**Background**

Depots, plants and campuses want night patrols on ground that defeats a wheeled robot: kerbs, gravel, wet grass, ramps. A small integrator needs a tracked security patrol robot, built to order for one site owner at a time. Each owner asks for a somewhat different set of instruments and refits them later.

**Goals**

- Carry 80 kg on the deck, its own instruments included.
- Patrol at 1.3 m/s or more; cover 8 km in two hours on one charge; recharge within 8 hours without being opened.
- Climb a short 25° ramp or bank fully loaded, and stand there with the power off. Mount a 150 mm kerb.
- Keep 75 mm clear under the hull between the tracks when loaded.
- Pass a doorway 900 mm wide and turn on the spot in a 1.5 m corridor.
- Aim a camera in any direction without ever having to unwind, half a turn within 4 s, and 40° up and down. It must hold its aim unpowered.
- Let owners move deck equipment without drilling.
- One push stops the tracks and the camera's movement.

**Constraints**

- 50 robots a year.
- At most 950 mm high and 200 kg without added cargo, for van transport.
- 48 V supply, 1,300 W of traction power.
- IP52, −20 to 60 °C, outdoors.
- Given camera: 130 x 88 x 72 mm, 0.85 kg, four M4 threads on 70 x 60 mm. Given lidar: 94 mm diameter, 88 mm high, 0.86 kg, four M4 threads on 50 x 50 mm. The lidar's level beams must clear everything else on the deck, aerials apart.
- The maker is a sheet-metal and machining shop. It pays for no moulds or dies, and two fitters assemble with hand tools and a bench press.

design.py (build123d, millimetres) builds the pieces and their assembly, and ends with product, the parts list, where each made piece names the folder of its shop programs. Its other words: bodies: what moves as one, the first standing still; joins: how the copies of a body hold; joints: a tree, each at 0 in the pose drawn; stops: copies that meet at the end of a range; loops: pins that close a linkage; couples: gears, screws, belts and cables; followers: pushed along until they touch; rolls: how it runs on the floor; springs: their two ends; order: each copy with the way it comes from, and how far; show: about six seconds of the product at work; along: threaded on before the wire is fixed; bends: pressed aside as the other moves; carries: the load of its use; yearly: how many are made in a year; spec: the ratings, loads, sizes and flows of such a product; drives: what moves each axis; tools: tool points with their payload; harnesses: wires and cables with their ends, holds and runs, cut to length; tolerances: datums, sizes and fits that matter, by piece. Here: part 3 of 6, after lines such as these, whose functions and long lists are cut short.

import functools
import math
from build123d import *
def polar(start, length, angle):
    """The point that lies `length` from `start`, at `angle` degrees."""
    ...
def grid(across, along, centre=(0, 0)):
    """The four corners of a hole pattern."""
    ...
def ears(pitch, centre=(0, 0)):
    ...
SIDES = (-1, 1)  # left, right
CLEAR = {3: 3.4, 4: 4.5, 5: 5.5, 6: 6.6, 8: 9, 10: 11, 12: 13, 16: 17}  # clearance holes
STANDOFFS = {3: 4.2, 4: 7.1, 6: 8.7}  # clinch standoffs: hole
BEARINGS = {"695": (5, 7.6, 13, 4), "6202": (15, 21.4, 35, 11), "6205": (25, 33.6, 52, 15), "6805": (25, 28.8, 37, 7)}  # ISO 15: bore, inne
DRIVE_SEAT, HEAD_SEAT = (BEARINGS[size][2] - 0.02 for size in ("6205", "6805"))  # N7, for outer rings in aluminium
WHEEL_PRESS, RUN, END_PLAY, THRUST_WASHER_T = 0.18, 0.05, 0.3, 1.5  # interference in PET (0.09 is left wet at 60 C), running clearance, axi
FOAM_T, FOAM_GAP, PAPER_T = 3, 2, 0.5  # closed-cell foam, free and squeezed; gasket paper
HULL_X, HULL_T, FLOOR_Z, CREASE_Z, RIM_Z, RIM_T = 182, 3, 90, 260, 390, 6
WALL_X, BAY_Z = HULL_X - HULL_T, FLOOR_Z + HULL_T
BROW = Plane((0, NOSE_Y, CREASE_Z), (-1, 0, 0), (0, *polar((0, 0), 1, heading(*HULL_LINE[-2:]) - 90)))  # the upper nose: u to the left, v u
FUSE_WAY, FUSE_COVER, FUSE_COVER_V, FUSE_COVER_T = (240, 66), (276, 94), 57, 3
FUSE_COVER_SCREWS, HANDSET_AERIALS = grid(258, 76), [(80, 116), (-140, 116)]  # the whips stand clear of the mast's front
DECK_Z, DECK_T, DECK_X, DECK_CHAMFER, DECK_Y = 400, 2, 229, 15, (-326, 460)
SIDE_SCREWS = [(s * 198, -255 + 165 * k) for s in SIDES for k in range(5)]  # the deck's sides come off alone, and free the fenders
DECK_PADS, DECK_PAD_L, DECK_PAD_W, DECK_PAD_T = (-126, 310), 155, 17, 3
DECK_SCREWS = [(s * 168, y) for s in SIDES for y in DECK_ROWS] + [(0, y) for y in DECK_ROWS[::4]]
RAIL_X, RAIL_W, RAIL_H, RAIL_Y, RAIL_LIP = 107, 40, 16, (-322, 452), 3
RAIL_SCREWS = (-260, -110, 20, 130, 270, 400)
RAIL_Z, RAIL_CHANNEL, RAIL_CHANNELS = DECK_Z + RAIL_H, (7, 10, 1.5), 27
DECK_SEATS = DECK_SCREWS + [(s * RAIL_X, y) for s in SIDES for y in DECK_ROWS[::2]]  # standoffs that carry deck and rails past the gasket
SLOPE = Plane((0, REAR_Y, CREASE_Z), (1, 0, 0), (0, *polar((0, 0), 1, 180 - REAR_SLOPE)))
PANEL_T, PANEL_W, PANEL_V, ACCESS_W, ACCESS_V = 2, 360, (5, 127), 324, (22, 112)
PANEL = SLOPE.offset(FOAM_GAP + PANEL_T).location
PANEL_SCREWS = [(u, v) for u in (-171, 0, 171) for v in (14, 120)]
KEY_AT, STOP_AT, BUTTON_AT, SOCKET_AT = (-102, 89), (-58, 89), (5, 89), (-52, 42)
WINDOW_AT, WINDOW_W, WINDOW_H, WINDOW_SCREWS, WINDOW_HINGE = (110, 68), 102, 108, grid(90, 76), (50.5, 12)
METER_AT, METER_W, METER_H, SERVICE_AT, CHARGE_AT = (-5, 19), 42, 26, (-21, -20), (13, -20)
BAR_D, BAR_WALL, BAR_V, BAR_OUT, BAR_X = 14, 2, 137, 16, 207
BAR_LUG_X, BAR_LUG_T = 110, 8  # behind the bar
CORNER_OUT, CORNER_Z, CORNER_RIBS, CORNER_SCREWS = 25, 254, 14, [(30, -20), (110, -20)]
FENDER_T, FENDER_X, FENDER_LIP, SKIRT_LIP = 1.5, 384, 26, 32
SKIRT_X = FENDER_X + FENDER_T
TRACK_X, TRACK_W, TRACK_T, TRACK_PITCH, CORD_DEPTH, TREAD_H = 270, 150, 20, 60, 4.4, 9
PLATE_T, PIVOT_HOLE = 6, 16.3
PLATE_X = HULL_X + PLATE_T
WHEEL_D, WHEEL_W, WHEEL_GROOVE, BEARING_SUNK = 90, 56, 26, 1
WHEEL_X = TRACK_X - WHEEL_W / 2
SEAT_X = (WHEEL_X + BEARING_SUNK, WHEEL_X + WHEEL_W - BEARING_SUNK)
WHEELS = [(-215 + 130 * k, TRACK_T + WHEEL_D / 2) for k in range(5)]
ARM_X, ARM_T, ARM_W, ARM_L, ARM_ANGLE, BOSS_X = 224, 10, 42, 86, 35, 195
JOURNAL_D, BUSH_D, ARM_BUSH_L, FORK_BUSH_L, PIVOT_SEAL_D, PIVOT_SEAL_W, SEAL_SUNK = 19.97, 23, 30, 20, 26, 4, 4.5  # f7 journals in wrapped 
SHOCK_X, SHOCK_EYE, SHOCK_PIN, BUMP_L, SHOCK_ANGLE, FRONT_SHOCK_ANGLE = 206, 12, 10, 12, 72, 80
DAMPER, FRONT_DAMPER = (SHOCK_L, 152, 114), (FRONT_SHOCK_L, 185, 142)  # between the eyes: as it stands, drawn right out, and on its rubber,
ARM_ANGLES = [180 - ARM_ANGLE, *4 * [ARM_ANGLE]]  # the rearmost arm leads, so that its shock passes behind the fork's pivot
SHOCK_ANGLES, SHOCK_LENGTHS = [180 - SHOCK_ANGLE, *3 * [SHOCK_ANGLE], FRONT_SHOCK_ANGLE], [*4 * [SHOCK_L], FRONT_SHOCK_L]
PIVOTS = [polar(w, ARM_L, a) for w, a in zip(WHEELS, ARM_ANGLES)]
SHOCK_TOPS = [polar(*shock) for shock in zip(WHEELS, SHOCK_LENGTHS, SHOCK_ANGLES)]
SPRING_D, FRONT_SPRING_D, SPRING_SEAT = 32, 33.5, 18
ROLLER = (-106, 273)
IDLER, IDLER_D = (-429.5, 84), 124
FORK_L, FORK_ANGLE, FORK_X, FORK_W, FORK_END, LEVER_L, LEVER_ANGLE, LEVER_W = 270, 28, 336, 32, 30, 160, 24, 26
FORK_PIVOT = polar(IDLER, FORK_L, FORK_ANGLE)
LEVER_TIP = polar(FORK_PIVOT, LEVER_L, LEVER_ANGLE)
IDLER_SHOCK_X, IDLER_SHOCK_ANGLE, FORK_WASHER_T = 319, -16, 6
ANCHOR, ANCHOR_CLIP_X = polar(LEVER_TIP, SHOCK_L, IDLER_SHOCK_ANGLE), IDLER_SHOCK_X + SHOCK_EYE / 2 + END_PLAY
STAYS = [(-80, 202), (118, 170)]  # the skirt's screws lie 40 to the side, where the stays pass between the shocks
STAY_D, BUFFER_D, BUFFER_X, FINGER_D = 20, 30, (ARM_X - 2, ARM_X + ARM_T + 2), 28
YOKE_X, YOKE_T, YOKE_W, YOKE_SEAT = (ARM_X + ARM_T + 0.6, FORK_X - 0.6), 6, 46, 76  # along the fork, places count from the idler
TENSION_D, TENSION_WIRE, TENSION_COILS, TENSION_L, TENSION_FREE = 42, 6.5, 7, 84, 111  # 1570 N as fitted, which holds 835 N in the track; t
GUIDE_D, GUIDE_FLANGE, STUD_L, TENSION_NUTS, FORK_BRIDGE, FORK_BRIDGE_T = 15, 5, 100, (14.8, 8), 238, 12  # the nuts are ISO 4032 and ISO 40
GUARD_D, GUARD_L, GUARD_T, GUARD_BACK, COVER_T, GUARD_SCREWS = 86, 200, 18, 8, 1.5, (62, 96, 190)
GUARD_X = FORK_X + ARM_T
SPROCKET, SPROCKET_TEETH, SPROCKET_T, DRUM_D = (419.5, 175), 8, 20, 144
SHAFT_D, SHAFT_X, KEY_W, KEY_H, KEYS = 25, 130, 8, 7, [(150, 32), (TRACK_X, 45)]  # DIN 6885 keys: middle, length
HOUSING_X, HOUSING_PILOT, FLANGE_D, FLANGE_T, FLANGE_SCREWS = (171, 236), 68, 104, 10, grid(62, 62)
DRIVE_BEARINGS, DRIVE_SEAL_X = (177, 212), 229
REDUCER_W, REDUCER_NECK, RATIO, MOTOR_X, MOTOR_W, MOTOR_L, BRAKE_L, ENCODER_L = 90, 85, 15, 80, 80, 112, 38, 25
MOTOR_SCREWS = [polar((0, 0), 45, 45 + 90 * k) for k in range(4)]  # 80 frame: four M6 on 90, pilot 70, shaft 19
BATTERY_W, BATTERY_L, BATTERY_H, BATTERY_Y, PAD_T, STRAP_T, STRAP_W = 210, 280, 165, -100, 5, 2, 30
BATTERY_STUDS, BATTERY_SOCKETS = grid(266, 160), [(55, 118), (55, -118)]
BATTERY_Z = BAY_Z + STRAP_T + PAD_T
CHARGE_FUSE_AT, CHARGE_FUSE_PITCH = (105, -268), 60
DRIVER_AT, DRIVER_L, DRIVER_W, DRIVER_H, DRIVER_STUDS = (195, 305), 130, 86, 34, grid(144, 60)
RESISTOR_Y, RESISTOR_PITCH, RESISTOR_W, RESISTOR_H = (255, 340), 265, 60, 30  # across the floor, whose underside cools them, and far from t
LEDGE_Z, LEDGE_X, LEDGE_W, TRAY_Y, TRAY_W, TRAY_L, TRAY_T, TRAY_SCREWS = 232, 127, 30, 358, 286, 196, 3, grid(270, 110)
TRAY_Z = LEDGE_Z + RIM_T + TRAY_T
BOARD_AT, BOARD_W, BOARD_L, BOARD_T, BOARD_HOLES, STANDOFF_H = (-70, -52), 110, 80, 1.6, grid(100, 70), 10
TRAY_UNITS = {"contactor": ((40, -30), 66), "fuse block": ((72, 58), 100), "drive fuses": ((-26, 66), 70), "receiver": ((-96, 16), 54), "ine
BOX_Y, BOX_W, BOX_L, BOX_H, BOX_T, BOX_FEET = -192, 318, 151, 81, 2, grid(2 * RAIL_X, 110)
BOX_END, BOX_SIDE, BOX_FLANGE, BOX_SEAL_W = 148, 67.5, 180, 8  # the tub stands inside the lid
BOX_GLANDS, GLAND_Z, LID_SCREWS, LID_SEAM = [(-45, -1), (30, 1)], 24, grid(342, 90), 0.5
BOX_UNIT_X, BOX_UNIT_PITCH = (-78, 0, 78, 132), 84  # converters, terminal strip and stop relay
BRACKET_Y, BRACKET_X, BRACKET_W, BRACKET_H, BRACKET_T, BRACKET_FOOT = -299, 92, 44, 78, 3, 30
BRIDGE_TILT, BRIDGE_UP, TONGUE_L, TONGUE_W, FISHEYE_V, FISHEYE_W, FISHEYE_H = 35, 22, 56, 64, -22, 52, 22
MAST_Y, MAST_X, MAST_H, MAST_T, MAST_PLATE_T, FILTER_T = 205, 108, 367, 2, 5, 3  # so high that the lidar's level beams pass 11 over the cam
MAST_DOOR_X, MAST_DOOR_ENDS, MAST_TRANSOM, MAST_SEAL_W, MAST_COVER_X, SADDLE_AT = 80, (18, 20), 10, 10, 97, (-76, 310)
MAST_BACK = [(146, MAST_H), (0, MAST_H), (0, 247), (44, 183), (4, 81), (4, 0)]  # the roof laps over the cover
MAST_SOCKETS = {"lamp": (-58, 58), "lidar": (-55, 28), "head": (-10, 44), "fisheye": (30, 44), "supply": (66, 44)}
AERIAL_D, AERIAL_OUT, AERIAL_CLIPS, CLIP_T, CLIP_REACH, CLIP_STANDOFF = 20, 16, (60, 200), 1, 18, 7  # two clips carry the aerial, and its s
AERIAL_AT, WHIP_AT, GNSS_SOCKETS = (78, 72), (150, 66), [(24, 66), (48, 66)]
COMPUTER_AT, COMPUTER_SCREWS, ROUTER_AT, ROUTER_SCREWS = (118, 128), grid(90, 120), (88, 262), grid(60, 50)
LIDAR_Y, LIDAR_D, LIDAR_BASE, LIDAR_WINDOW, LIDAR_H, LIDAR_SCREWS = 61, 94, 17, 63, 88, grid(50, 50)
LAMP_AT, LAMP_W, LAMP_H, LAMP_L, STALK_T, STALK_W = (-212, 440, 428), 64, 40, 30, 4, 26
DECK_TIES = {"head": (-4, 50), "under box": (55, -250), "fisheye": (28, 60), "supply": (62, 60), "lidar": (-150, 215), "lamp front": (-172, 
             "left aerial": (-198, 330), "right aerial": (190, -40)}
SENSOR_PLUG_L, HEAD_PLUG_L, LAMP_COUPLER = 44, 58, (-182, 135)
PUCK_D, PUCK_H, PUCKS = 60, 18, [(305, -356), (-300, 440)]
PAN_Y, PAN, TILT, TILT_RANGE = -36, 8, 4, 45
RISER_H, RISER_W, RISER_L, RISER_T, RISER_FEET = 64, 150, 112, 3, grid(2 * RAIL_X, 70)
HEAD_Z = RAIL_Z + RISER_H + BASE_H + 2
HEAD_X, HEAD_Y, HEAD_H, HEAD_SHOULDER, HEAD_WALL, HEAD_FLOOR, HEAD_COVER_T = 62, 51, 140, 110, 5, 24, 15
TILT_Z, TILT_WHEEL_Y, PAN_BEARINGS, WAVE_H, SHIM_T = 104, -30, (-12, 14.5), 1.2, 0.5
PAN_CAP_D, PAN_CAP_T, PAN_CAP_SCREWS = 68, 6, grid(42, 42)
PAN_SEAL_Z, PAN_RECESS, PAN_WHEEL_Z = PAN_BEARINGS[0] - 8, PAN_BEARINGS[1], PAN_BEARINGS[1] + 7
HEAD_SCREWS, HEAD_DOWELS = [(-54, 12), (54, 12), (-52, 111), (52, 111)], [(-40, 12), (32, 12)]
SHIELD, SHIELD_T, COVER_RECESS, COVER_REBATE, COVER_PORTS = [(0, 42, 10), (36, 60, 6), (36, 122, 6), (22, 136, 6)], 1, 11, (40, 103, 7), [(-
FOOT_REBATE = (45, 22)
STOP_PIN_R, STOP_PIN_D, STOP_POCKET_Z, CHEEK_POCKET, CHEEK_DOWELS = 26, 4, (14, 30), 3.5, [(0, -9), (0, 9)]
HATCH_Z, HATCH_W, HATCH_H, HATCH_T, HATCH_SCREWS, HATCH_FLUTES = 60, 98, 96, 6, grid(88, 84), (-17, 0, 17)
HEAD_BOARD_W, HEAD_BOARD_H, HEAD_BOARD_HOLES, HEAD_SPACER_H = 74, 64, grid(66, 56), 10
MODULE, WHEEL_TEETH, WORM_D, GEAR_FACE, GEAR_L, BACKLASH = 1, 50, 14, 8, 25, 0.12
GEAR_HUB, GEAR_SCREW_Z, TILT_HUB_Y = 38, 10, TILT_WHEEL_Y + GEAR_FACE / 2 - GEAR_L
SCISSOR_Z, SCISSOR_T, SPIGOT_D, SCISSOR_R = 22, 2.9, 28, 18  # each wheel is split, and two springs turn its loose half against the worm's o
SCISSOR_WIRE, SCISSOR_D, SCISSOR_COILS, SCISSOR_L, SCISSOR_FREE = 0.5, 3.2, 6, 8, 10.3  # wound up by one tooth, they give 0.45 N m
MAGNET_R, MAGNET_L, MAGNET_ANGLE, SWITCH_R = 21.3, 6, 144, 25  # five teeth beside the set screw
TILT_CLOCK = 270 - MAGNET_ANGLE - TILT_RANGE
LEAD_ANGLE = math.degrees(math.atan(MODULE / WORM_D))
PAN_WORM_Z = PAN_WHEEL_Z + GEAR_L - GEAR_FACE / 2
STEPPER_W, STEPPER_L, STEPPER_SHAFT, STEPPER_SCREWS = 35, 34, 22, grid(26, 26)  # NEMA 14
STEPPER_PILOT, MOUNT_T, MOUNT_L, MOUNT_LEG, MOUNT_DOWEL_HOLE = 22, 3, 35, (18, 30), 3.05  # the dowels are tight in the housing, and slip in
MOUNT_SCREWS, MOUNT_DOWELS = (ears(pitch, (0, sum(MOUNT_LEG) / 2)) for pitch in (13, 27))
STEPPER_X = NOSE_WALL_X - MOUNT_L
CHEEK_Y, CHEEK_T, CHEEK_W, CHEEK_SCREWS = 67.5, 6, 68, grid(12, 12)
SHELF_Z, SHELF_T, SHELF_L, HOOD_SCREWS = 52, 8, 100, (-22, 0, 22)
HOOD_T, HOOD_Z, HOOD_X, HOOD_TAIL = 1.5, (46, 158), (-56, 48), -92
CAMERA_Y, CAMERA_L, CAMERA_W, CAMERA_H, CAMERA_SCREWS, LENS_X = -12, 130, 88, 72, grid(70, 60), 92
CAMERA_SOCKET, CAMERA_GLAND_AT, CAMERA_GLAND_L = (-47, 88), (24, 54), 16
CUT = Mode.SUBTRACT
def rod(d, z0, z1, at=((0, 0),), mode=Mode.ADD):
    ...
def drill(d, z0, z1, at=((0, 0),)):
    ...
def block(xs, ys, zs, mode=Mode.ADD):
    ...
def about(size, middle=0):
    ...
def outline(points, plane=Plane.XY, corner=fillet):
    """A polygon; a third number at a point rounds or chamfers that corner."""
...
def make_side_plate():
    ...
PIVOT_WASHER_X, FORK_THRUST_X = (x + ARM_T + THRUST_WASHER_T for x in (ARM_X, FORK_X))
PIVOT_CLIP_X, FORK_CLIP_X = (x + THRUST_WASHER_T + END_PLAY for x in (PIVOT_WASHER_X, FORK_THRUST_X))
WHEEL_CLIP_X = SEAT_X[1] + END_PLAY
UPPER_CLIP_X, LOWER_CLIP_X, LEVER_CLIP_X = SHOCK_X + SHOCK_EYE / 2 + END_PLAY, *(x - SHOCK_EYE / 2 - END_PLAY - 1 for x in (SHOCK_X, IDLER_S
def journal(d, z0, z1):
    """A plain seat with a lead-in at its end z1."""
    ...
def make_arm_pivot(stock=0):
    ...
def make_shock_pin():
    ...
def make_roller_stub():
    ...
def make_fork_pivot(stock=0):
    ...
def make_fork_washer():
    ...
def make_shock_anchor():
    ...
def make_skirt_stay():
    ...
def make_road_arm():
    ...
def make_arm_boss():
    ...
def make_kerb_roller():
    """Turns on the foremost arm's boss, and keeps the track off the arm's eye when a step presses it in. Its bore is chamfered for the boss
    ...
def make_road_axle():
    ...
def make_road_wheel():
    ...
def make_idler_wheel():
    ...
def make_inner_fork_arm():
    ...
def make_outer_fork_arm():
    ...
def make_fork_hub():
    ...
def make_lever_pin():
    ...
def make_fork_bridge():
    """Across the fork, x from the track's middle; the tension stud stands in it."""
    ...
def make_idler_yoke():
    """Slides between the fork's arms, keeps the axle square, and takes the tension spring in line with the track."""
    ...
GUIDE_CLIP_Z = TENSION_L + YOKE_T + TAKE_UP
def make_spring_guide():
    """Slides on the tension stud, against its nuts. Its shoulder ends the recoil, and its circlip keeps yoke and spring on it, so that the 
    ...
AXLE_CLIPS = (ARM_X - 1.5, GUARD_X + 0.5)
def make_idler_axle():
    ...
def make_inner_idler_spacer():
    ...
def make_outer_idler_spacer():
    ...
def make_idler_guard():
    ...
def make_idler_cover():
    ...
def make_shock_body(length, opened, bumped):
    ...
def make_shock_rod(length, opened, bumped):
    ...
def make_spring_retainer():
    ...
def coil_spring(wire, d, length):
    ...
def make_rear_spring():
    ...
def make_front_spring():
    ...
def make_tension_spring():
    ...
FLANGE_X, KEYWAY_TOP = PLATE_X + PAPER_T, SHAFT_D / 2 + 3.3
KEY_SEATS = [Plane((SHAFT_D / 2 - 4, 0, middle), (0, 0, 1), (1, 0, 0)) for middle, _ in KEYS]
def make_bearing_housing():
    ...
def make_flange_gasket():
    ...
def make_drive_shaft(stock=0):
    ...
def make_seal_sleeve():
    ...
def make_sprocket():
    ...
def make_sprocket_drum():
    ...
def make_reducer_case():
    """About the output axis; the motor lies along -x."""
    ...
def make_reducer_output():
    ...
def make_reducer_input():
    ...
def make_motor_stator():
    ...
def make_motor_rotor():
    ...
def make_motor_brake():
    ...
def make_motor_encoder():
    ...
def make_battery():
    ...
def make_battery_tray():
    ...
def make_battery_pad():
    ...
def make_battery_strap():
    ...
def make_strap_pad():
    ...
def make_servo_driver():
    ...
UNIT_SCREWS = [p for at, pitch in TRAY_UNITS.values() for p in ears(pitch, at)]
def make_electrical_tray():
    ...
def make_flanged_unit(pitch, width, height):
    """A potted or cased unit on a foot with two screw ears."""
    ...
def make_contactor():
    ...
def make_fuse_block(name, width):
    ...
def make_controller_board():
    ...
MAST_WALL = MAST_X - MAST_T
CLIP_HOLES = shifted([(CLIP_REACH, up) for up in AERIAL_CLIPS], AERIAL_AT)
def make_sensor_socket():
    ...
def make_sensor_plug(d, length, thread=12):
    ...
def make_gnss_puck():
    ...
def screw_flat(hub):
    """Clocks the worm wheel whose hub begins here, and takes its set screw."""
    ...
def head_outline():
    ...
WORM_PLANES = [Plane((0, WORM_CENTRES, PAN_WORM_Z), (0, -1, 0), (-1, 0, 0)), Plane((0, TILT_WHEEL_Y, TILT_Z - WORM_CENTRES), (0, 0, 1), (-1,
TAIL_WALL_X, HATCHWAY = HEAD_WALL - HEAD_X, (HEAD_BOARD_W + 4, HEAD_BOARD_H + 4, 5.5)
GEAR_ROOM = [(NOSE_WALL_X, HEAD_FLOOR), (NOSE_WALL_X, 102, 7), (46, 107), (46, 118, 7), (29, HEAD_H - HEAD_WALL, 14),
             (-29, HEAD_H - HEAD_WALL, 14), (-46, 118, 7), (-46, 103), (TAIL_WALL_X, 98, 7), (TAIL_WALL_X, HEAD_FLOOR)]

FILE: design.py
def make_pan_cap():
    """Clamps the upper pan bearing; its nose reaches down into the base with the lower bearing and the seal."""
    flange, lower = PAN_RECESS - PAN_CAP_T, PAN_BEARINGS[0]
    with BuildPart() as cap:
        turn((47, PAN_SEAL_Z, 0.5), (52, PAN_SEAL_Z, 0.3), (52, flange), (PAN_CAP_D - RUN, flange, 0.3), (PAN_CAP_D - RUN, PAN_RECESS, 0.5),
             (34, PAN_RECESS, 0.3), (34, lower + 7), (HEAD_SEAT, lower + 7), (HEAD_SEAT, PAN_SEAL_Z + 7, 0.5), (47, PAN_SEAL_Z + 7))
        drill(CLEAR[3], flange, PAN_RECESS, PAN_CAP_SCREWS)
    return cap.part


def make_cover_gasket():
    with BuildPart() as gasket:
        prism(head_outline(), 0, PAPER_T)
        prism(GEAR_ROOM, 0, PAPER_T, mode=CUT)
        drill(CLEAR[4], 0, PAPER_T, HEAD_SCREWS + [(s * x, z) for s in SIDES for x, z in HEAD_DOWELS])
    return gasket.part


def make_hatch_gasket():
    with BuildPart() as gasket:
        pad(HATCH_W, HATCH_H, 6, 0, PAPER_T)
        pad(*HATCHWAY, 0, PAPER_T, mode=CUT)
        drill(CLEAR[3], 0, PAPER_T, HATCH_SCREWS)
    return gasket.part


def rebate_outlines(x, z0, z1, plane=Plane.XY):
    """A pair of rebates that run out at the cover's edges."""
    return [outline([(u, z0, 7), (u + 40, z0, 7), (u + 40, z1, 7), (u, z1, 7)], plane) for u in (-x - 40, x)]


COVER_STEPS = {  # title: depth, and where it lies
    "margin": (2 * SHIELD_T, (COVER_REBATE[0], -10, HEAD_H)), "head rebate": (COVER_REBATE[2], (*COVER_REBATE[:2], HEAD_H + 3)), "foot rebate": (COVER_REBATE[2], (FOOT_REBATE[0], -18, FOOT_REBATE[1]))}


def head_cover():
    """From the face that lies on the housing."""
    prism(head_outline(), 0, HEAD_COVER_T - SHIELD_T)
    prism(SHIELD + [(-u, v, r) for u, v, r in SHIELD[:0:-1]], 0, HEAD_COVER_T)
    for depth, where in COVER_STEPS.values():
        for rebate in rebate_outlines(*where, Plane.XY.offset(HEAD_COVER_T - depth)):
            extrude(rebate, depth, mode=CUT)
    drill(HEAD_SEAT, 0, 7, [(0, TILT_Z)])
    drill(35, 0, HEAD_COVER_T, [(0, TILT_Z)])
    pad(92, 54, 8, 0, COVER_RECESS, (0, 52), CUT)
    drill(CLEAR[4], 0, HEAD_COVER_T, HEAD_SCREWS)
    drill(4.1, 0, 7, HEAD_DOWELS)
    drill(3, 0, HEAD_COVER_T, COVER_PORTS)
    for d, depth in ((STOP_PIN_D, 8), (STOP_PIN_D - 0.2, 9)):
        drill(d, HEAD_COVER_T - depth, HEAD_COVER_T, [(0, TILT_Z + STOP_PIN_R)])


def make_near_head_cover():
    with BuildPart() as cover:
        head_cover()
    return cover.part


def make_far_head_cover():
    with BuildPart() as cover:
        head_cover()
        drill(16, 0, HEAD_COVER_T, [(-CAMERA_SOCKET[0], CAMERA_SOCKET[1])])
    return cover.part


def make_head_hatch():
    with BuildPart() as hatch:
        pad(HATCH_W, HATCH_H, 6, 0, HATCH_T)
        for y in HATCH_FLUTES:
            pad(56, 13, 4.5, HATCH_T - 2, HATCH_T, (0, y), CUT)
        drill(CLEAR[3], 0, HATCH_T, HATCH_SCREWS + HEAD_BOARD_HOLES)
    return hatch.part


def make_head_board():
    with BuildPart() as board:
        pad(HEAD_BOARD_W, HEAD_BOARD_H, 3, 0, BOARD_T)
        drill(3.2, 0, BOARD_T, HEAD_BOARD_HOLES)
    return board.part


def make_stepper_case():
    with BuildPart() as case:
        block(about(STEPPER_W), about(STEPPER_W), (-STEPPER_L, 0))
        chamfer(case.edges().filter_by(Axis.Z), 4)
        rod(STEPPER_PILOT - 0.02, 0, 2)
        drill(5.1, -20, 2)
        drill(3, -4, 0, STEPPER_SCREWS)
    return case.part


def make_stepper_shaft():
    with BuildPart() as shaft:
        journal(5, -20, STEPPER_SHAFT)
        block((-3, -2), about(5), (STEPPER_SHAFT - 15, STEPPER_SHAFT), CUT)
    return shaft.part


WORM_THREAD, WORM_END, WORM_SCREW_Z, WORM_ROOT = 8.5, MOUNT_T - STEPPER_X, -13, WORM_D - 2.5 * MODULE
THRUST_Z, THRUST_X, THRUST_W, THRUST_SCREW_Z = (13, 20), 8.5, 34, 3.5  # the wall that holds the worm's two bearings
WORM_NUT_Z, WORM_CHAMFER = THRUST_Z[1] + 1, 2.5  # both ends are chamfered to below the root, so that the thread runs out blunt


def make_stepper_mount():
    """Centres the motor by its pilot and stands on two dowels in the nose wall, which fixes the gears' centre distance."""
    near, far = about(STEPPER_W)
    with BuildPart() as mount:
        prism([(near, near, 3), (far, near, 3), (far, MOUNT_LEG[1], 1), (near, MOUNT_LEG[1], 1)], -MOUNT_L, MOUNT_T)
        block((near, far), (near, MOUNT_LEG[0]), (-MOUNT_L, 0), CUT)
        drill(24, 0, MOUNT_T, [(26, 0)])  # clears the worm wheel
        drill(STEPPER_PILOT, 0, MOUNT_T)
        drill(CLEAR[3], 0, MOUNT_T, STEPPER_SCREWS)
        tapped(4, -MOUNT_L, 10 - MOUNT_L, MOUNT_SCREWS)
        for d, depth in ((MOUNT_DOWEL_HOLE, 7), (2.8, 8)):
            drill(d, -MOUNT_L, depth - MOUNT_L, MOUNT_DOWELS)
    return mount.part


def make_thrust_bracket():
    """Leads the worm's thrust into the motor's mount, past the motor's own bearings."""
    back, (inner, outer) = -STEPPER_W / 2, THRUST_Z
    with BuildPart() as bracket:
        prism([(back, WORM_END), (-THRUST_X, WORM_END), (-THRUST_X, inner), (THRUST_X, inner), (THRUST_X, outer), (back, outer)], *about(THRUST_W), Plane.XZ)
        drill(BEARINGS["695"][2], inner, outer)
        drill(CLEAR[3], WORM_END, outer, STEPPER_SCREWS[:2])
        drill(6, THRUST_SCREW_Z, outer, STEPPER_SCREWS[:2])
    return bracket.part


def worm_blank():
    hub, tip, shoulder, end = WORM_ROOT - 0.5, WORM_D + 2 * MODULE, THRUST_Z[0] - 1, WORM_NUT_Z + 8
    with BuildPart() as blank:
        turn((0, WORM_END), (hub, WORM_END, 0.3), (hub, -WORM_THREAD), (tip, WORM_CHAMFER - WORM_THREAD), (tip, WORM_THREAD, WORM_CHAMFER), (7, WORM_THREAD),
             (7, shoulder), (5, shoulder), (5, end, 0.5), (0, end))
        drill(5, WORM_END, 0)
        drill(4.8, WORM_END, 1.5)
    return blank.part


def make_worm():
    """About the middle of its thread, with a gap toward +x, where the wheel lies."""
    lead, flank = math.pi * MODULE, math.tan(math.radians(20))
    gap = [(r, s * (lead / 4 + (r - WORM_D / 2) * flank)) for r, s in ((WORM_ROOT / 2, -1), (WORM_D / 2 + 1.3, -1), (WORM_D / 2 + 1.3, 1), (WORM_ROOT / 2, 1))]
    with BuildPart() as groove:
        with BuildLine() as path:
            Helix(lead, lead, WORM_D / 2)
        sweep(outline(gap, Plane.XZ), path.line, is_frenet=True)
    with BuildPart() as worm:
        add(worm_blank())
        for k in range(-3, 3):
            with Locations((0, 0, k * lead)):
                add(groove.part, mode=CUT)
        with Locations(across(z=WORM_SCREW_Z)):
            drill(3, -WORM_D, 0)
    return worm.part


def gear_blank(rim=MODULE * (WHEEL_TEETH + 2)):
    with BuildPart() as blank:
        turn((25, 0), (28.5, 0), (28.5, 4), (GEAR_HUB, 4, 0.5), (GEAR_HUB, SCISSOR_Z), (SPIGOT_D - RUN, SCISSOR_Z), (SPIGOT_D - RUN, GEAR_L, 0.3), (25, GEAR_L))
        sleeve(rim, SPIGOT_D, GEAR_L - GEAR_FACE, SCISSOR_Z, 0)
    return blank.part


def tooth_twist(rise, play=0):
    """The angle by which the teeth wind on over this height, and over this play on the pitch circle."""
    return math.degrees((rise * math.tan(math.radians(LEAD_ANGLE)) + play) / (MODULE * WHEEL_TEETH / 2))


FIXED_MIDDLE = (GEAR_L - GEAR_FACE + SCISSOR_Z) / 2
SCISSOR_LEAD = tooth_twist(SCISSOR_Z + SCISSOR_T / 2 - FIXED_MIDDLE, 0.75 * BACKLASH)
WORM_LEAD = tooth_twist(GEAR_L - GEAR_FACE / 2 - FIXED_MIDDLE, BACKLASH / 4)  # a film of grease lies on each flank


def toothed_disc(z0, z1):
    pitch, twist = MODULE * WHEEL_TEETH / 2, tooth_twist(z1 - z0)
    base, radii = pitch * math.cos(math.radians(20)), (pitch - 1.25 * MODULE, pitch, pitch + MODULE)

    def involute(r):
        angle = math.acos(base / r)
        return math.degrees(math.tan(angle) - angle)

    halves = [90 / WHEEL_TEETH - math.degrees(BACKLASH / 2 / pitch) + involute(pitch) - involute(r) for r in radii]
    with BuildSketch(Plane.XY.offset(z0)) as teeth:
        with BuildLine():
            for k in range(WHEEL_TEETH):
                middle = k * 360 / WHEEL_TEETH - twist / 2
                rising, falling = ([polar((0, 0), r, middle + s * half) for r, half in zip(radii, halves)] for s in SIDES)
                ThreePointArc(*rising)
                Line(rising[-1], falling[-1])
                ThreePointArc(*falling)
                Line(falling[0], polar((0, 0), radii[0], middle + 360 / WHEEL_TEETH - halves[0]))
        make_face()
    return Solid.extrude_linear_with_rotation(teeth.sketch.face(), (0, 0, z0), (0, 0, z1 - z0), twist)

SCISSOR_SEATS, SCISSOR_POCKET = [Rot(Z=angle) * Pos(SCISSOR_R, 0, SCISSOR_Z) for angle in (90, 270)], SCISSOR_D / 2 + 0.1


def spring_pockets(s, turned=0):
    """Each holds half a spring; it lies in them free until the halves are turned against each other."""
    for seat in SCISSOR_SEATS:
        pad(SCISSOR_D + 2.4, SCISSOR_FREE, 1.2, -SCISSOR_POCKET, SCISSOR_POCKET, (0, s * (SCISSOR_FREE - SCISSOR_L) / 2), CUT, Plane(Rot(Z=turned) * seat))


def make_worm_wheel():
    with BuildPart() as wheel:
        add(toothed_disc(GEAR_L - GEAR_FACE, SCISSOR_Z))
        add(gear_blank(GEAR_HUB))
        drill(25, 0, GEAR_L)
        spring_pockets(1)
        with Locations(across(z=GEAR_SCREW_Z)):
            drill(5, -GEAR_HUB, 0)
    return wheel.part


def make_scissor_wheel():
    with BuildPart() as wheel:
        add(toothed_disc(SCISSOR_Z, SCISSOR_Z + SCISSOR_T))
        drill(SPIGOT_D, SCISSOR_Z, GEAR_L)
        spring_pockets(-1, -SCISSOR_LEAD)
    return wheel.part


def make_scissor_spring():
    return coil_spring(SCISSOR_WIRE, SCISSOR_D, SCISSOR_L)


def make_tilt_shaft():
    collar = (TILT_WHEEL_Y + GEAR_FACE / 2 + SHIM_T, HEAD_Y - END_PLAY)
    with BuildPart() as shaft:
        turn((0, -CHEEK_Y), (25, -CHEEK_Y, 0.8), (25, collar[0]), (28, collar[0]), (28, collar[1]), (25, collar[1]), (25, CHEEK_Y, 0.8), (0, CHEEK_Y))
        screw_flat(TILT_HUB_Y)
        with Locations(Rot(Z=180 - TILT_CLOCK)):
            for s in SIDES:
                tapped(4, s * CHEEK_Y, s * (CHEEK_Y - 8), CHEEK_SCREWS)
                drill(3, s * CHEEK_Y, s * (CHEEK_Y - 5.5), CHEEK_DOWELS)
    return shaft.part


def make_home_switch():
    with BuildPart() as switch:  # it senses at its middle; the leads leave along -y
        pad(11, 20, 1, 0, 4.5)
    return switch.part


HOOD_HOLES = [(x, SHELF_Z + SHELF_T / 2) for x in HOOD_SCREWS]


def make_tilt_cheek():
    """The ends of the pocket in its inner face meet the cover's stop pin."""
    low, high = STOP_POCKET_Z
    with BuildPart() as cheek:
        rod(CHEEK_W, 0, CHEEK_T)
        prism([(-CHEEK_W / 2, 0), (CHEEK_W / 2, 0), (CHEEK_W / 2, SHELF_Z + 14, 3), (-CHEEK_W / 2, SHELF_Z + 14, 3)], 0, CHEEK_T)
        drill(CLEAR[4], 0, CHEEK_T, CHEEK_SCREWS + HOOD_HOLES)
        drill(3.1, 0, CHEEK_POCKET, CHEEK_DOWELS)
        pad(2 * STOP_PIN_R * math.sin(math.radians(TILT_RANGE)) + STOP_PIN_D, high - low, 3.5, 0, CHEEK_POCKET, (0, (low + high) / 2), CUT)
    return cheek.part


def make_camera_shelf():
    with BuildPart() as shelf:
        block(about(SHELF_L), about(2 * CHEEK_Y), (SHELF_Z, SHELF_Z + SHELF_T))
        drill(CLEAR[4], SHELF_Z, SHELF_Z + SHELF_T, shifted(CAMERA_SCREWS, (0, CAMERA_Y)))
        with Locations(rearward()):
            for s in SIDES:
                tapped(4, s * CHEEK_Y, s * (CHEEK_Y - 10), HOOD_HOLES)
    return shelf.part


def make_camera_hood():
    side, (low, top), (rear, front) = CHEEK_Y + CHEEK_T + HOOD_T, HOOD_Z, HOOD_X
    with BuildPart() as hood:
        prism(bent([(side, low), (side, top), (-side, top), (-side, low)], HOOD_T, 3), HOOD_TAIL, front + 20, Plane.YZ)
        prism([(rear, -side - 1), (front, -side - 1), (front, 12 - side), (front + 16, -35, 15), (front + 16, 15, 15), (front - 8, side - 12), (front - 8, side + 1),
               (HOOD_TAIL, side + 1), (HOOD_TAIL, 15, 10), (rear, 12 - side)], low, top, mode=Mode.INTERSECT)
        fillet(hood.edges().filter_by(Axis.Y).group_by(Axis.Z)[0], 8)
        prism([(HOOD_TAIL, low), (rear + 10, low), (HOOD_TAIL, low + 42)], -side, 0, Plane.XZ, CUT)
        with Locations(rearward()):
            drill(5, -side, side, HOOD_HOLES)
    return hood.part


GLAND_SEAT = across(-CAMERA_L / 2, *CAMERA_GLAND_AT) * Rot(X=180)


def make_camera():
    with BuildPart() as camera:
        pad(CAMERA_W, CAMERA_H, 6, *about(CAMERA_L), (0, CAMERA_H / 2), plane=Plane.YZ)
        with Locations(across(z=CAMERA_H / 2)):
            rod(44, 0, LENS_X, [(-20, 0)])
            drill(36, LENS_X - 4, LENS_X, [(-20, 0)])
            rod(30, 0, CAMERA_L / 2 + 8, [(24, 0)])  # thermal lens
        drill(4, 0, 10, CAMERA_SCREWS)
        with Locations(GLAND_SEAT):
            drill(12, -8, 0)
    return camera.part


def make_camera_gland():
    with BuildPart() as gland:
        hexagon(17, 0, 4)
        turn((0, -6), (12, -6, 0.8), (12, 0), (13, 0), (13, 6), (16, 6, 0.5), (16, CAMERA_GLAND_L, 2.5), (0, CAMERA_GLAND_L))
    return gland.part


# ---------------------------------------------------------------- Places

OVER = Rot(180, 0, 0)


def outward(s, x, at, angle=0):
    """On side s, x from the middle, at (y, z): the z axis points outward and the x axis `angle` above forward."""
    return Plane((s * x, *at), (0, *polar((0, 0), 1, angle)), (s, 0, 0)).location


def upright(s, x, t, at=(0, 0), angle=0):
    """For a plate of thickness t that serves both sides, its inner face x from the middle."""
    return across(x if s > 0 else -x - t, *at) * Rot(Z=angle)


def on(place, points, z=0, turned=Location()):
    return [place * Pos(*p, z) * turned for p in points]


def both(points, x=0, angle=0):
    return [outward(s, x, p, angle) for s in SIDES for p in points]


def stations(x):
    return [outward(s, x, w, a) for s in SIDES for w, a in zip(WHEELS, ARM_ANGLES)]


def shock_place(x, eye, angle):
    return Plane((x, *eye), (1, 0, 0), (0, *polar((0, 0), 1, angle))).location


SHOCKS = [shock_place(s * SHOCK_X, w, a) for s in SIDES for w, a in zip(WHEELS, SHOCK_ANGLES)] + [shock_place(s * IDLER_SHOCK_X, LEVER_TIP, IDLER_SHOCK_ANGLE) for s in SIDES]
FRONT_SHOCKS = [5, 10]
REAR_SHOCKS = [n for n in range(1, len(SHOCKS) + 1) if n not in FRONT_SHOCKS]
REAR_PLACES, FRONT_PLACES = ([SHOCKS[n - 1] for n in numbers] for numbers in (REAR_SHOCKS, FRONT_SHOCKS))
BOSS_ENDS, HUB_ENDS = ([p * end for p in both(at) for end in (Pos(Z=inner) * OVER, Pos(Z=outer + ARM_T))] for at, inner, outer in ((PIVOTS, BOSS_X, ARM_X), ([FORK_PIVOT], ARM_X, FORK_X)))
HUBS = both(WHEELS) + both([ROLLER]) + both([IDLER])
DRIVES, FORKS = both([SPROCKET]), both([IDLER], angle=FORK_ANGLE)
MOTORS = [place * across(-REDUCER_NECK, 0, MOTOR_X) * Rot(Z=90 * s - 180) for s, place in zip(SIDES, DRIVES)]
TENSIONERS = [place * across(YOKE_SEAT + TENSION_L, 0, TRACK_X) * OVER for place in FORKS]
FORK_BRIDGES = [place * across(FORK_BRIDGE, 0, TRACK_X) * Rot(Z=90) for place in FORKS]
DRIVERS, RESISTORS = [place * OVER for place in both([DRIVER_AT], WALL_X)], [Pos(0, y, BAY_Z) for y in RESISTOR_Y]
BAY, TRAY, CHARGE_FUSE = Pos(0, BATTERY_Y, BAY_Z), Pos(0, TRAY_Y, TRAY_Z), Pos(*CHARGE_FUSE_AT, BAY_Z)
BOARD = TRAY * Pos(*BOARD_AT, STANDOFF_H - TRAY_T)
UNITS = {name: TRAY * Pos(*at) for name, (at, _) in TRAY_UNITS.items()}
WINDOW, ACCESSORY = PANEL * Pos(*WINDOW_AT, PANEL_T), PANEL * Location((*SOCKET_AT, 0), -12)
DECK, BOX, RISER = Pos(Z=DECK_Z), Pos(0, BOX_Y, RAIL_Z), Pos(0, PAN_Y, RAIL_Z)
BOX_UNITS = [BOX * Location((x, 0, BOX_T), 90) for x in BOX_UNIT_X]
GLANDS = [BOX * Pos(x, s * BOX_SIDE, GLAND_Z) * Rot(X=-90 * s) for x, s in BOX_GLANDS]
BRACKET_FEET = grid(2 * RAIL_X, 22, (0, BRACKET_Y))
BRIDGE = Location((0, BRACKET_Y, RAIL_Z + BRACKET_H), (BRIDGE_TILT, 0, 0))
BRIDGE_PIVOTS = both([(BRACKET_Y, RAIL_Z + BRACKET_H)], BRACKET_X)
FISHEYE = BRIDGE * Pos(0, FISHEYE_V, BRIDGE_UP)
MAST = Pos(0, MAST_Y, RAIL_Z + MAST_PLATE_T)
MAST_LEFT, MAST_RIGHT = MAST * across(-MAST_X), MAST * across(MAST_WALL)
ABOUT_FACE = Rot(0, 180, 0)
SOCKETS = {name: MAST * rearward(x, MAST_BACK[-1][0], z) for name, (x, z) in MAST_SOCKETS.items()}
AERIALS = on(MAST_LEFT, [AERIAL_AT, WHIP_AT, *GNSS_SOCKETS], 0, ABOUT_FACE)
HULL_AERIALS, SADDLE = on(BROW.location, HANDSET_AERIALS), MAST * rearward(SADDLE_AT[0], 0, SADDLE_AT[1])
CLIPS = on(MAST_LEFT, CLIP_HOLES, MAST_T - CLIP_STANDOFF, ABOUT_FACE)
COMPUTER, ROUTER = on(MAST_RIGHT, [COMPUTER_AT, ROUTER_AT], 0, ABOUT_FACE)
LIDAR = MAST * Pos(0, LIDAR_Y, MAST_H)
LIDAR_BOOT = LIDAR * across(-LIDAR_D / 2, 0, 9) * OVER
FEET = on(BOX, BOX_FEET, BOX_T) + on(Pos(Z=RAIL_Z), BRACKET_FEET, BRACKET_T) + on(RISER, RISER_FEET, RISER_T)
PUCK_PLACES = [on_fender(*p) for p in PUCKS]
PAN_AXIS = Pos(0, PAN_Y, HEAD_Z)
HEAD = PAN_AXIS * Rot(Z=PAN)
CRADLE = HEAD * Location((0, 0, TILT_Z), (0, -TILT, 0))
HEAD_SIDES = [HEAD * Rot(Z=a) * rearward(y=-HEAD_Y) for a in (0, 180)]
CHEEKS = [CRADLE * Rot(Z=a) * rearward(y=-CHEEK_Y) for a in (0, 180)]
HATCH = HEAD * across(-HEAD_X - PAPER_T, 0, HATCH_Z) * ABOUT_FACE
HEAD_BOARD = HEAD * across(HEAD_SPACER_H - HEAD_X - PAPER_T, 0, HATCH_Z)
POST, TILT_SHAFT = PAN_AXIS * Rot(Z=90), CRADLE * Rot(X=-90) * Rot(Z=TILT_CLOCK)  # the magnets meet their switches at pan 0 and at the lower end of the tilt
GEARS = [POST * Pos(Z=PAN_WHEEL_Z), TILT_SHAFT * Pos(Z=TILT_HUB_Y)]
WORMS = [HEAD * plane.location for plane in WORM_PLANES]
WORMS_TURNED = [place * Rot(Z=WHEEL_TEETH * (angle - WORM_LEAD)) for place, angle in zip(WORMS, (PAN, TILT + TILT_RANGE))]
SCISSOR_SPRINGS = [gear * seat * rearward(y=SCISSOR_L / 2) for gear in GEARS for seat in SCISSOR_SEATS]
WORM_BEARINGS = [place * end for place in WORMS for end in (Pos(Z=THRUST_Z[0] - 1), Pos(Z=WORM_NUT_Z) * OVER)]
STEPPERS = [place * Pos(Z=-STEPPER_X) for place in WORMS]
HEAD_BEARINGS = [HEAD * Pos(Z=z) for z in PAN_BEARINGS] + [place * Pos(Y=TILT_Z) for place in HEAD_SIDES]
HOME_SWITCHES = [HEAD * Rot(Z=90 + MAGNET_ANGLE) * Pos(SWITCH_R, 0, HEAD_FLOOR), HEAD * Location((0, TILT_WHEEL_Y - GEAR_FACE / 2 - MAGNET_L - 1, HEAD_H - HEAD_WALL), 90) * OVER]
CAMERA = CRADLE * Pos(0, CAMERA_Y, SHELF_Z + SHELF_T)
CAMERA_GLAND = CAMERA * GLAND_SEAT
HEAD_SOCKET = HEAD_SIDES[1] * Pos(-CAMERA_SOCKET[0], CAMERA_SOCKET[1], HEAD_COVER_T) * Rot(Z=160)
TIES = {**{f"hull {name}": across(-WALL_X, 50 - 85 * k, 322) * Rot(Z=90) for k, name in enumerate(("front", "middle", "rear"))},
        "tray": TRAY * Pos(96, -38), "mast": MAST_LEFT * Pos(195, 150) * ABOUT_FACE,
        "resistor": across(WALL_X, 240, 160) * ABOUT_FACE * Rot(Z=90), "steppers": HEAD * Location((31, 26, PAN_WORM_Z + MOUNT_LEG[1]), 90),
        "cross": DECK * Location((10, 155, 0), 90), **{name: DECK * Pos(*at) for name, at in DECK_TIES.items()}}

if __name__ == "__main__":
    hull_side, ledge, rail, skirt, skirt_trim, fender_trim = make_hull_side(), make_tray_ledge(), make_payload_rail(), make_skirt(), make_skirt_trim(), make_fender_trim()
    track, side_plate, road_wheel, sensor_socket, sensor_plug = make_track(), make_side_plate(), make_road_wheel(), make_sensor_socket(), make_sensor_plug(16, SENSOR_PLUG_L)

    def copies(piece, places):
        return [place * piece for place in places]

    assembly = Compound(children=[
        Location() * make_hull_tub(),  # Hull tub-1
        *[upright(s, WALL_X, HULL_T) * hull_side for s in SIDES],  # Hull side
        Pos(Z=RIM_Z) * make_hull_rim(),  # Hull rim-1
        *[Location((0, TRAY_Y + y, LEDGE_Z), 180 * (x < 0)) * ledge for x, y in TRAY_SCREWS],  # Tray ledge
        *copies(make_clinch_nut(6), [p * OVER for p in both(FENDER_HOLES, WALL_X)]),  # Fender nut
        *copies(make_pin(4, 12), [p for d in DRIVERS for p in on(d, DRIVER_STUDS, -HULL_T)]),  # Driver stud
        *copies(make_pin(4, 12), [p for r in RESISTORS for p in on(r, ears(RESISTOR_PITCH), -HULL_T)]),  # Resistor stud
        *copies(make_pin(6, 16), on(BAY, BATTERY_STUDS, -HULL_T)),  # Battery stud
        *copies(make_pin(4, 12), on(CHARGE_FUSE, ears(CHARGE_FUSE_PITCH), -HULL_T)),  # Fuse stud
        *copies(make_ring(STANDOFFS[4], 4, 0, HULL_T + FOAM_GAP), on(SLOPE.location, PANEL_SCREWS, -HULL_T)),  # Panel standoff
        *copies(make_ring(STANDOFFS[6], 6, 0, RIM_T + FOAM_GAP), on(Pos(Z=RIM_Z), DECK_SEATS)),  # Deck standoff
        *copies(make_eye_bolt(), EYES),  # Towing eye
        *copies(make_lock_nut(8), [p * Pos(Z=-HULL_T) * OVER for p in EYES]),  # Eye nut
        BREATHER * make_breather(),  # Breather-1
        BREATHER * Pos(Z=-HULL_T) * OVER * make_plain_nut(8, 13, 4),  # Breather nut-1
        *copies(make_ring(STANDOFFS[4], 4, 0, HULL_T + FOAM_GAP), on(FUSE_HATCH, FUSE_COVER_SCREWS, -HULL_T)),  # Fuse cover standoff
        FUSE_HATCH * make_fuse_cover_gasket(),  # Fuse cover gasket-1
        FUSE_HATCH * Pos(Z=FOAM_GAP) * make_fuse_cover(),  # Fuse cover-1
        *copies(make_button_screw(4, 10), on(FUSE_HATCH, FUSE_COVER_SCREWS, FOAM_GAP + FUSE_COVER_T)),  # Fuse cover screw

        *[upright(s, HULL_X, PLATE_T) * side_plate for s in SIDES],  # Side plate
        *copies(make_arm_pivot(), both(PIVOTS)),  # Arm pivot
        *copies(make_shock_pin(), both(SHOCK_TOPS)),  # Shock pin
        *copies(make_roller_stub(), both([ROLLER])),  # Roller stub
        *copies(make_skirt_stay(), both(STAYS)),  # Skirt stay
        *copies(make_shock_anchor(), both([ANCHOR])),  # Shock anchor
        *copies(make_fork_pivot(), both([FORK_PIVOT])),  # Fork pivot
        *copies(make_lock_nut(12), [p * OVER for p in both(PIN_HOLES, WALL_X)]),  # Pin nut
        *copies(make_lock_nut(16), [p * OVER for p in both(PIVOTS, WALL_X)]),  # Arm pivot nut
        *copies(make_lock_nut(16), [p * OVER for p in both([FORK_PIVOT], WALL_X - FORK_WASHER_T)]),  # Fork pivot nut
        *copies(make_fork_washer(), [p * Pos(Z=x) for p in both([FORK_PIVOT]) for x in (WALL_X - FORK_WASHER_T, PLATE_X)]),  # Fork washer
        *copies(make_road_arm(), stations(ARM_X)),  # Road arm
        *copies(make_arm_boss(), both(PIVOTS)),  # Arm boss
        *copies(make_road_axle(), both(WHEELS)),  # Road axle
        *copies(make_wrapped_bush(ARM_BUSH_L), both(PIVOTS, BOSS_X + SEAL_SUNK)),  # Arm bush
        *copies(make_pivot_seal(), [p * Pos(Z=-SEAL_SUNK) for p in BOSS_ENDS + HUB_ENDS]),  # Pivot seal
        *copies(make_ring(36, 20.1, 0, THRUST_WASHER_T), BOSS_ENDS + HUB_ENDS),  # Pivot washer
        *copies(make_kerb_roller(), both(PIVOTS[-1:])),  # Kerb roller
        *copies(make_ring(28, 20.1, 0, THRUST_WASHER_T), both(PIVOTS, PIVOT_WASHER_X) + both([FORK_PIVOT], FORK_THRUST_X)),  # Thrust washer
        *copies(make_circlip(20), both(PIVOTS, PIVOT_CLIP_X)),  # Arm circlip
        *copies(road_wheel, both(WHEELS, WHEEL_X)),  # Road wheel
        *copies(road_wheel, both([ROLLER], WHEEL_X)),  # Top roller
        *copies(make_idler_wheel(), both([IDLER], WHEEL_X)),  # Idler wheel
        *copies(make_bearing_inner("6202"), [p * Pos(Z=x) for p in HUBS for x in (SEAT_X[0], SEAT_X[1] - 11)]),  # Wheel bearing inner
        *copies(make_bearing_outer("6202"), [p * Pos(Z=x) for p in HUBS for x in (SEAT_X[0], SEAT_X[1] - 11)]),  # Wheel bearing outer
        *copies(make_circlip(15), [p * Pos(Z=WHEEL_CLIP_X) for p in HUBS[:12]]),  # Wheel circlip
        *copies(make_shock_body(*DAMPER), REAR_PLACES),  # Shock body
        *copies(make_shock_rod(*DAMPER), REAR_PLACES),  # Shock rod
        *copies(make_ring(18, 8, SPRING_SEAT, SPRING_SEAT + BUMP_L), REAR_PLACES),  # Bump stop
        *copies(make_shock_body(*FRONT_DAMPER), FRONT_PLACES),  # Front shock body
        *copies(make_shock_rod(*FRONT_DAMPER), FRONT_PLACES),  # Front shock rod
        *copies(make_ring(18, 8, SPRING_SEAT, SPRING_SEAT + BUMP_L), FRONT_PLACES),  # Front bump stop
        *copies(make_spring_retainer(), SHOCKS),  # Spring retainer
        *copies(make_rear_spring(), [p * Pos(Z=SPRING_SEAT) for p in REAR_PLACES]),  # Rear spring
        *copies(make_front_spring(), [p * Pos(Z=SPRING_SEAT) for p in FRONT_PLACES]),  # Front spring
        *copies(make_e_clip(), both(SHOCK_TOPS, UPPER_CLIP_X, -90) + both(WHEELS, LOWER_CLIP_X, 90) + both([LEVER_TIP], LEVER_CLIP_X, -90) + both([ANCHOR], ANCHOR_CLIP_X, 90)),  # Shock clip
        *copies(make_inner_fork_arm(), [upright(s, ARM_X, ARM_T, IDLER, FORK_ANGLE) for s in SIDES]),  # Inner fork arm
        *copies(make_outer_fork_arm(), [upright(s, FORK_X, ARM_T, IDLER, FORK_ANGLE) for s in SIDES]),  # Outer fork arm
        *copies(make_fork_hub(), both([FORK_PIVOT])),  # Fork hub
        *copies(make_fork_bridge(), FORK_BRIDGES),  # Fork bridge
        *copies(make_lever_pin(), both([LEVER_TIP])),  # Lever pin
        *copies(make_wrapped_bush(FORK_BUSH_L), [p * Pos(Z=-SEAL_SUNK - FORK_BUSH_L) for p in HUB_ENDS]),  # Fork bush
        *copies(make_circlip(20), both([FORK_PIVOT], FORK_CLIP_X)),  # Fork circlip
        *copies(make_idler_axle(), FORKS),  # Idler axle
        *copies(make_circlip(15), [p * Pos(Z=x) for p in FORKS for x in AXLE_CLIPS]),  # Axle circlip
        *copies(make_idler_yoke(), FORKS),  # Idler yoke
        *copies(make_inner_idler_spacer(), FORKS),  # Inner idler spacer
        *copies(make_outer_idler_spacer(), FORKS),  # Outer idler spacer
        *copies(make_threaded_rod(16, STUD_L), [p * Pos(Z=FORK_BRIDGE_T) for p in FORK_BRIDGES]),  # Tension stud, thread lock
        *copies(make_spring_guide(), TENSIONERS),  # Spring guide
        *copies(make_circlip(GUIDE_D), [p * Location((0, 0, GUIDE_CLIP_Z), 90) for p in TENSIONERS]),  # Guide circlip
        *copies(make_tension_spring(), TENSIONERS),  # Tension spring
        *copies(make_plain_nut(16, 24, TENSION_NUTS[0]), [p * Pos(Z=-GUIDE_FLANGE) * OVER for p in TENSIONERS]),  # Tension nut
        *copies(make_plain_nut(16, 24, TENSION_NUTS[1]), [p * Pos(Z=-GUIDE_FLANGE - TENSION_NUTS[0]) * OVER for p in TENSIONERS]),  # Tension lock nut
        *copies(make_ring(BUFFER_D, STAY_D - 0.5, *BUFFER_X), both([ROLLER, STAYS[0]])),  # Fork buffer
        *copies(make_ring(8, 5.3, 0, GUARD_T), [p * Pos(x, 0, GUARD_X) for p in FORKS for x in GUARD_SCREWS]),  # Guard sleeve
        *copies(make_idler_guard(), both([IDLER], GUARD_X, FORK_ANGLE)),  # Idler guard
        *copies(make_idler_cover(), both([IDLER], GUARD_X + GUARD_T, FORK_ANGLE)),  # Idler cover
        *copies(make_button_screw(5, 25), [p * Pos(x, 0, GUARD_X + GUARD_T + COVER_T) for p in FORKS for x in GUARD_SCREWS]),  # Guard screw, locking patch
        *[across(s * TRACK_X) * track for s in SIDES],  # Track

        *copies(make_reducer_case(), DRIVES),  # Reducer case
        *copies(make_reducer_output(), DRIVES),  # Reducer output
        *copies(make_reducer_input(), MOTORS),  # Reducer input
        *copies(make_motor_stator(), MOTORS),  # Motor stator
        *copies(make_motor_rotor(), MOTORS),  # Motor rotor
        *copies(make_motor_brake(), MOTORS),  # Motor brake
        *copies(make_motor_encoder(), MOTORS),  # Motor encoder
        *copies(make_cap_screw(6, 20), [p for m in MOTORS for p in on(m, MOTOR_SCREWS, -8, OVER)]),  # Motor screw, thread lock
        *copies(make_bearing_housing(), DRIVES),  # Bearing housing
        *copies(make_flange_gasket(), both([SPROCKET], PLATE_X)),  # Flange gasket
        *copies(make_cap_screw(8, 35), [p for d in DRIVES for p in on(d, FLANGE_SCREWS, FLANGE_X + FLANGE_T)]),  # Flange screw, thread lock
        *copies(make_drive_shaft(), DRIVES),  # Drive shaft
        *copies(make_bearing_inner("6205"), [p * Pos(Z=x) for p in DRIVES for x in DRIVE_BEARINGS]),  # Drive bearing inner
        *copies(make_bearing_outer("6205"), [p * Pos(Z=x) for p in DRIVES for x in DRIVE_BEARINGS]),  # Drive bearing outer

        *copies(make_bore_circlip(), both([SPROCKET], DRIVE_BEARINGS[0] - 2.2)),  # Housing circlip
        *copies(make_shaft_seal(30, 47), [p * Pos(Z=DRIVE_SEAL_X + 7) * OVER for p in DRIVES]),  # Drive seal
        *copies(make_seal_sleeve(), DRIVES),  # Seal sleeve
        *copies(make_key(KEYS[0][1]), [p * KEY_SEATS[0].location for p in DRIVES]),  # Reducer key
        *copies(make_key(KEYS[1][1]), [p * KEY_SEATS[1].location for p in DRIVES]),  # Sprocket key
        *copies(make_sprocket(), both([SPROCKET], TRACK_X - SPROCKET_T / 2)),  # Sprocket
        *copies(make_sprocket_drum(), [p * end for p in DRIVES for end in (Pos(Z=WHEEL_X), Pos(Z=WHEEL_X + WHEEL_W) * OVER)]),  # Sprocket drum
        *copies(make_ring(40, 10.5, 0, 4), both([SPROCKET], WHEEL_X + WHEEL_W)),  # End washer
        *copies(make_cap_screw(10, 20), both([SPROCKET], WHEEL_X + WHEEL_W + 4)),  # End screw, thread lock

        BAY * make_battery_tray(),  # Battery tray-1
        BAY * Pos(Z=STRAP_T) * make_battery_pad(),  # Battery pad-1
        Pos(0, BATTERY_Y, BATTERY_Z) * make_battery(),  # Battery-1
        *copies(make_battery_strap(), [BAY * Pos(0, y, STRAP_T) for _, y in BATTERY_STUDS[:2]]),  # Battery strap
        *copies(make_strap_pad(), [Pos(0, BATTERY_Y + y, BATTERY_Z + BATTERY_H + FOAM_GAP) for _, y in BATTERY_STUDS[:2]]),  # Strap pad
        CHARGE_FUSE * make_flanged_unit(CHARGE_FUSE_PITCH, 26, 22),  # Charge fuse-1
        *copies(make_lock_nut(4), on(CHARGE_FUSE, ears(CHARGE_FUSE_PITCH), 3)),  # Fuse nut
        *copies(make_lock_nut(6), on(BAY, BATTERY_STUDS, 2 * STRAP_T)),  # Strap nut
        *copies(make_servo_driver(), DRIVERS),  # Servo driver
        *copies(make_lock_nut(4), [p for d in DRIVERS for p in on(d, DRIVER_STUDS, 3)]),  # Driver nut
        *copies(make_flanged_unit(RESISTOR_PITCH, RESISTOR_W, RESISTOR_H), RESISTORS),  # Brake resistor
        *copies(make_lock_nut(4), [p for r in RESISTORS for p in on(r, ears(RESISTOR_PITCH), 3)]),  # Resistor nut
        TRAY * make_electrical_tray(),  # Electrical tray-1
        *copies(make_button_screw(5, 10), on(TRAY, TRAY_SCREWS)),  # Tray screw, thread lock
        *copies(make_clinch_nut(4), on(TRAY, UNIT_SCREWS, -TRAY_T, OVER)),  # Tray nut
        *copies(make_ring(STANDOFFS[3], 3, 0, STANDOFF_H), on(BOARD, BOARD_HOLES, -STANDOFF_H)),  # Board standoff
        BOARD * make_controller_board(),  # Controller board-1
        *copies(make_button_screw(3, 6), on(BOARD, BOARD_HOLES, BOARD_T) + on(HEAD_BOARD, HEAD_BOARD_HOLES, BOARD_T)),  # Board screw
        UNITS["contactor"] * make_contactor(),  # Contactor-1
        UNITS["fuse block"] * make_fuse_block("fuse block", 70),  # Fuse block-1
        UNITS["drive fuses"] * make_fuse_block("drive fuses", 54),  # Drive fuse block-1
        UNITS["receiver"] * make_flanged_unit(TRAY_UNITS["receiver"][1], 28, 15),  # Receiver-1
        UNITS["inertial sensor"] * make_flanged_unit(TRAY_UNITS["inertial sensor"][1], 36, 22),  # Inertial sensor-1
        *copies(make_button_screw(4, 10), on(TRAY, UNIT_SCREWS, 3)),  # Unit screw

        SLOPE.location * make_panel_gasket(),  # Panel gasket-1
        PANEL * make_rear_panel(),  # Rear panel-1
        *copies(make_button_screw(4, 10), on(PANEL, PANEL_SCREWS)),  # Panel screw
        PANEL * Pos(*KEY_AT) * make_key_switch(),  # Key switch-1
        PANEL * Pos(*STOP_AT) * make_stop_button_body(),  # Emergency stop body-1
        PANEL * Pos(*STOP_AT) * make_stop_button_head(),  # Emergency stop head-1
        PANEL * Pos(*BUTTON_AT) * make_push_button_body(),  # Start button body-1
        PANEL * Pos(*BUTTON_AT) * make_push_button_cap(),  # Start button cap-1
        ACCESSORY * make_accessory_socket(),  # Accessory socket-1
        ACCESSORY * make_accessory_plug(),  # Accessory plug-1
        *copies(make_plain_nut(22, 25, 3), on(PANEL, [KEY_AT, STOP_AT, BUTTON_AT, SOCKET_AT], -PANEL_T, OVER) + on(WINDOW, [CHARGE_AT], -PANEL_T, OVER)),  # Panel nut
        PANEL * Pos(*WINDOW_AT) * make_meter_plate(),  # Meter plate-1
        WINDOW * Pos(*METER_AT) * make_voltmeter(),  # Voltmeter-1
        WINDOW * Pos(*CHARGE_AT) * make_capped_socket(22, 30),  # Charging socket-1
        WINDOW * Pos(*SERVICE_AT) * make_capped_socket(16, 20),  # Service socket-1
        WINDOW * Pos(*SERVICE_AT, -PANEL_T) * OVER * make_plain_nut(16, 19, 3),  # Service socket nut-1
        WINDOW * make_window_frame(),  # Window frame-1
        WINDOW * make_window_lid(),  # Window lid-1
        *copies(make_clinch_nut(4), on(WINDOW, WINDOW_SCREWS, -2 * PANEL_T, OVER)),  # Window nut
        *copies(make_button_screw(4, 10), on(WINDOW, WINDOW_SCREWS, 4)),  # Window screw
        Location() * make_left_corner(),  # Left corner-1
        Location() * make_right_corner(),  # Right corner-1
        across(0, *on_slope(BAR_V, BAR_OUT)) * make_grab_bar(),  # Grab bar-1
        *copies(make_bar_lug(), [SLOPE.location * across(s * BAR_LUG_X - BAR_LUG_T / 2, BAR_V) for s in SIDES]),  # Bar lug
        *copies(make_ring(5, 4, -8, 0), [p * OVER for p in both([on_slope(*p) for p in CORNER_SCREWS], HULL_X)]),  # Corner insert
        *copies(make_button_screw(4, 10), [p * OVER for p in both([on_slope(*p) for p in CORNER_SCREWS], WALL_X)]),  # Corner screw

        Location() * make_left_fender(),  # Left fender-1
        Location() * make_right_fender(),  # Right fender-1
        *[upright(s, FENDER_X, FENDER_T) * skirt for s in SIDES],  # Skirt
        *[across(s * (SKIRT_X - FENDER_T / 2)) * skirt_trim for s in SIDES],  # Skirt trim
        *[FENDER_TAIL.location * Location((0, 0, -FENDER_T / 2), (0, a, 0)) * fender_trim for a in (180, 0)],  # Fender trim
        *copies(make_nose_trim(), [FENDER_NOSE.location * Location((0, 0, -FENDER_T / 2), (0, a, 0)) for a in (180, 0)]),  # Nose trim
        *copies(make_skirt_peg(), [p * OVER for p in both(SKIRT_HOLES, SKIRT_X)]),  # Skirt peg
        *copies(make_button_screw(6, 10), both(FENDER_HOLES, HULL_X + FENDER_T)),  # Fender screw, thread lock
        *copies(make_button_screw(6, 10), both(STAYS, SKIRT_X)),  # Skirt screw, thread lock
        *copies(make_gnss_puck(), PUCK_PLACES),  # GNSS antenna
        *copies(make_pin(36, 4), PUCK_PLACES),  # Antenna magnet
        Pos(Z=RIM_Z + RIM_T) * make_deck_gasket(),  # Deck gasket-1
        Location() * make_deck(),  # Deck-1
        Location() * make_left_deck_side(),  # Left deck side-1
        Location() * make_right_deck_side(),  # Right deck side-1
        *copies(make_clinch_nut(4), on(DECK, SIDE_SCREWS, -2 * DECK_T, OVER)),  # Deck side nut
        *copies(make_button_screw(4, 10), on(DECK, SIDE_SCREWS)),  # Deck side screw, thread lock
        *copies(make_button_screw(6, 12), [DECK * Pos(*p, STALK_T * (p == DECK_SCREWS[4])) for p in DECK_SCREWS]),  # Deck screw, thread lock
        *[DECK * Pos(s * RAIL_X) * rail for s in SIDES],  # Payload rail
        *copies(make_rail_cap(), [DECK * Pos(s * RAIL_X, y, RAIL_H / 2) * Rot(X=-90 * end) for s in SIDES for end, y in zip(SIDES, RAIL_Y)]),  # Rail cap
        *copies(make_deck_pad(), [DECK * Pos(s * (DECK_X - DECK_CHAMFER / 2), y, -DECK_CHAMFER / 2) * Rot(Y=45 * s) for s in SIDES for y in DECK_PADS]),  # Deck pad
        *copies(make_button_screw(6, 8), on(DECK, [(s * RAIL_X, y) for s in SIDES for y in RAIL_SCREWS], -DECK_T, OVER)),  # Rail screw, thread lock
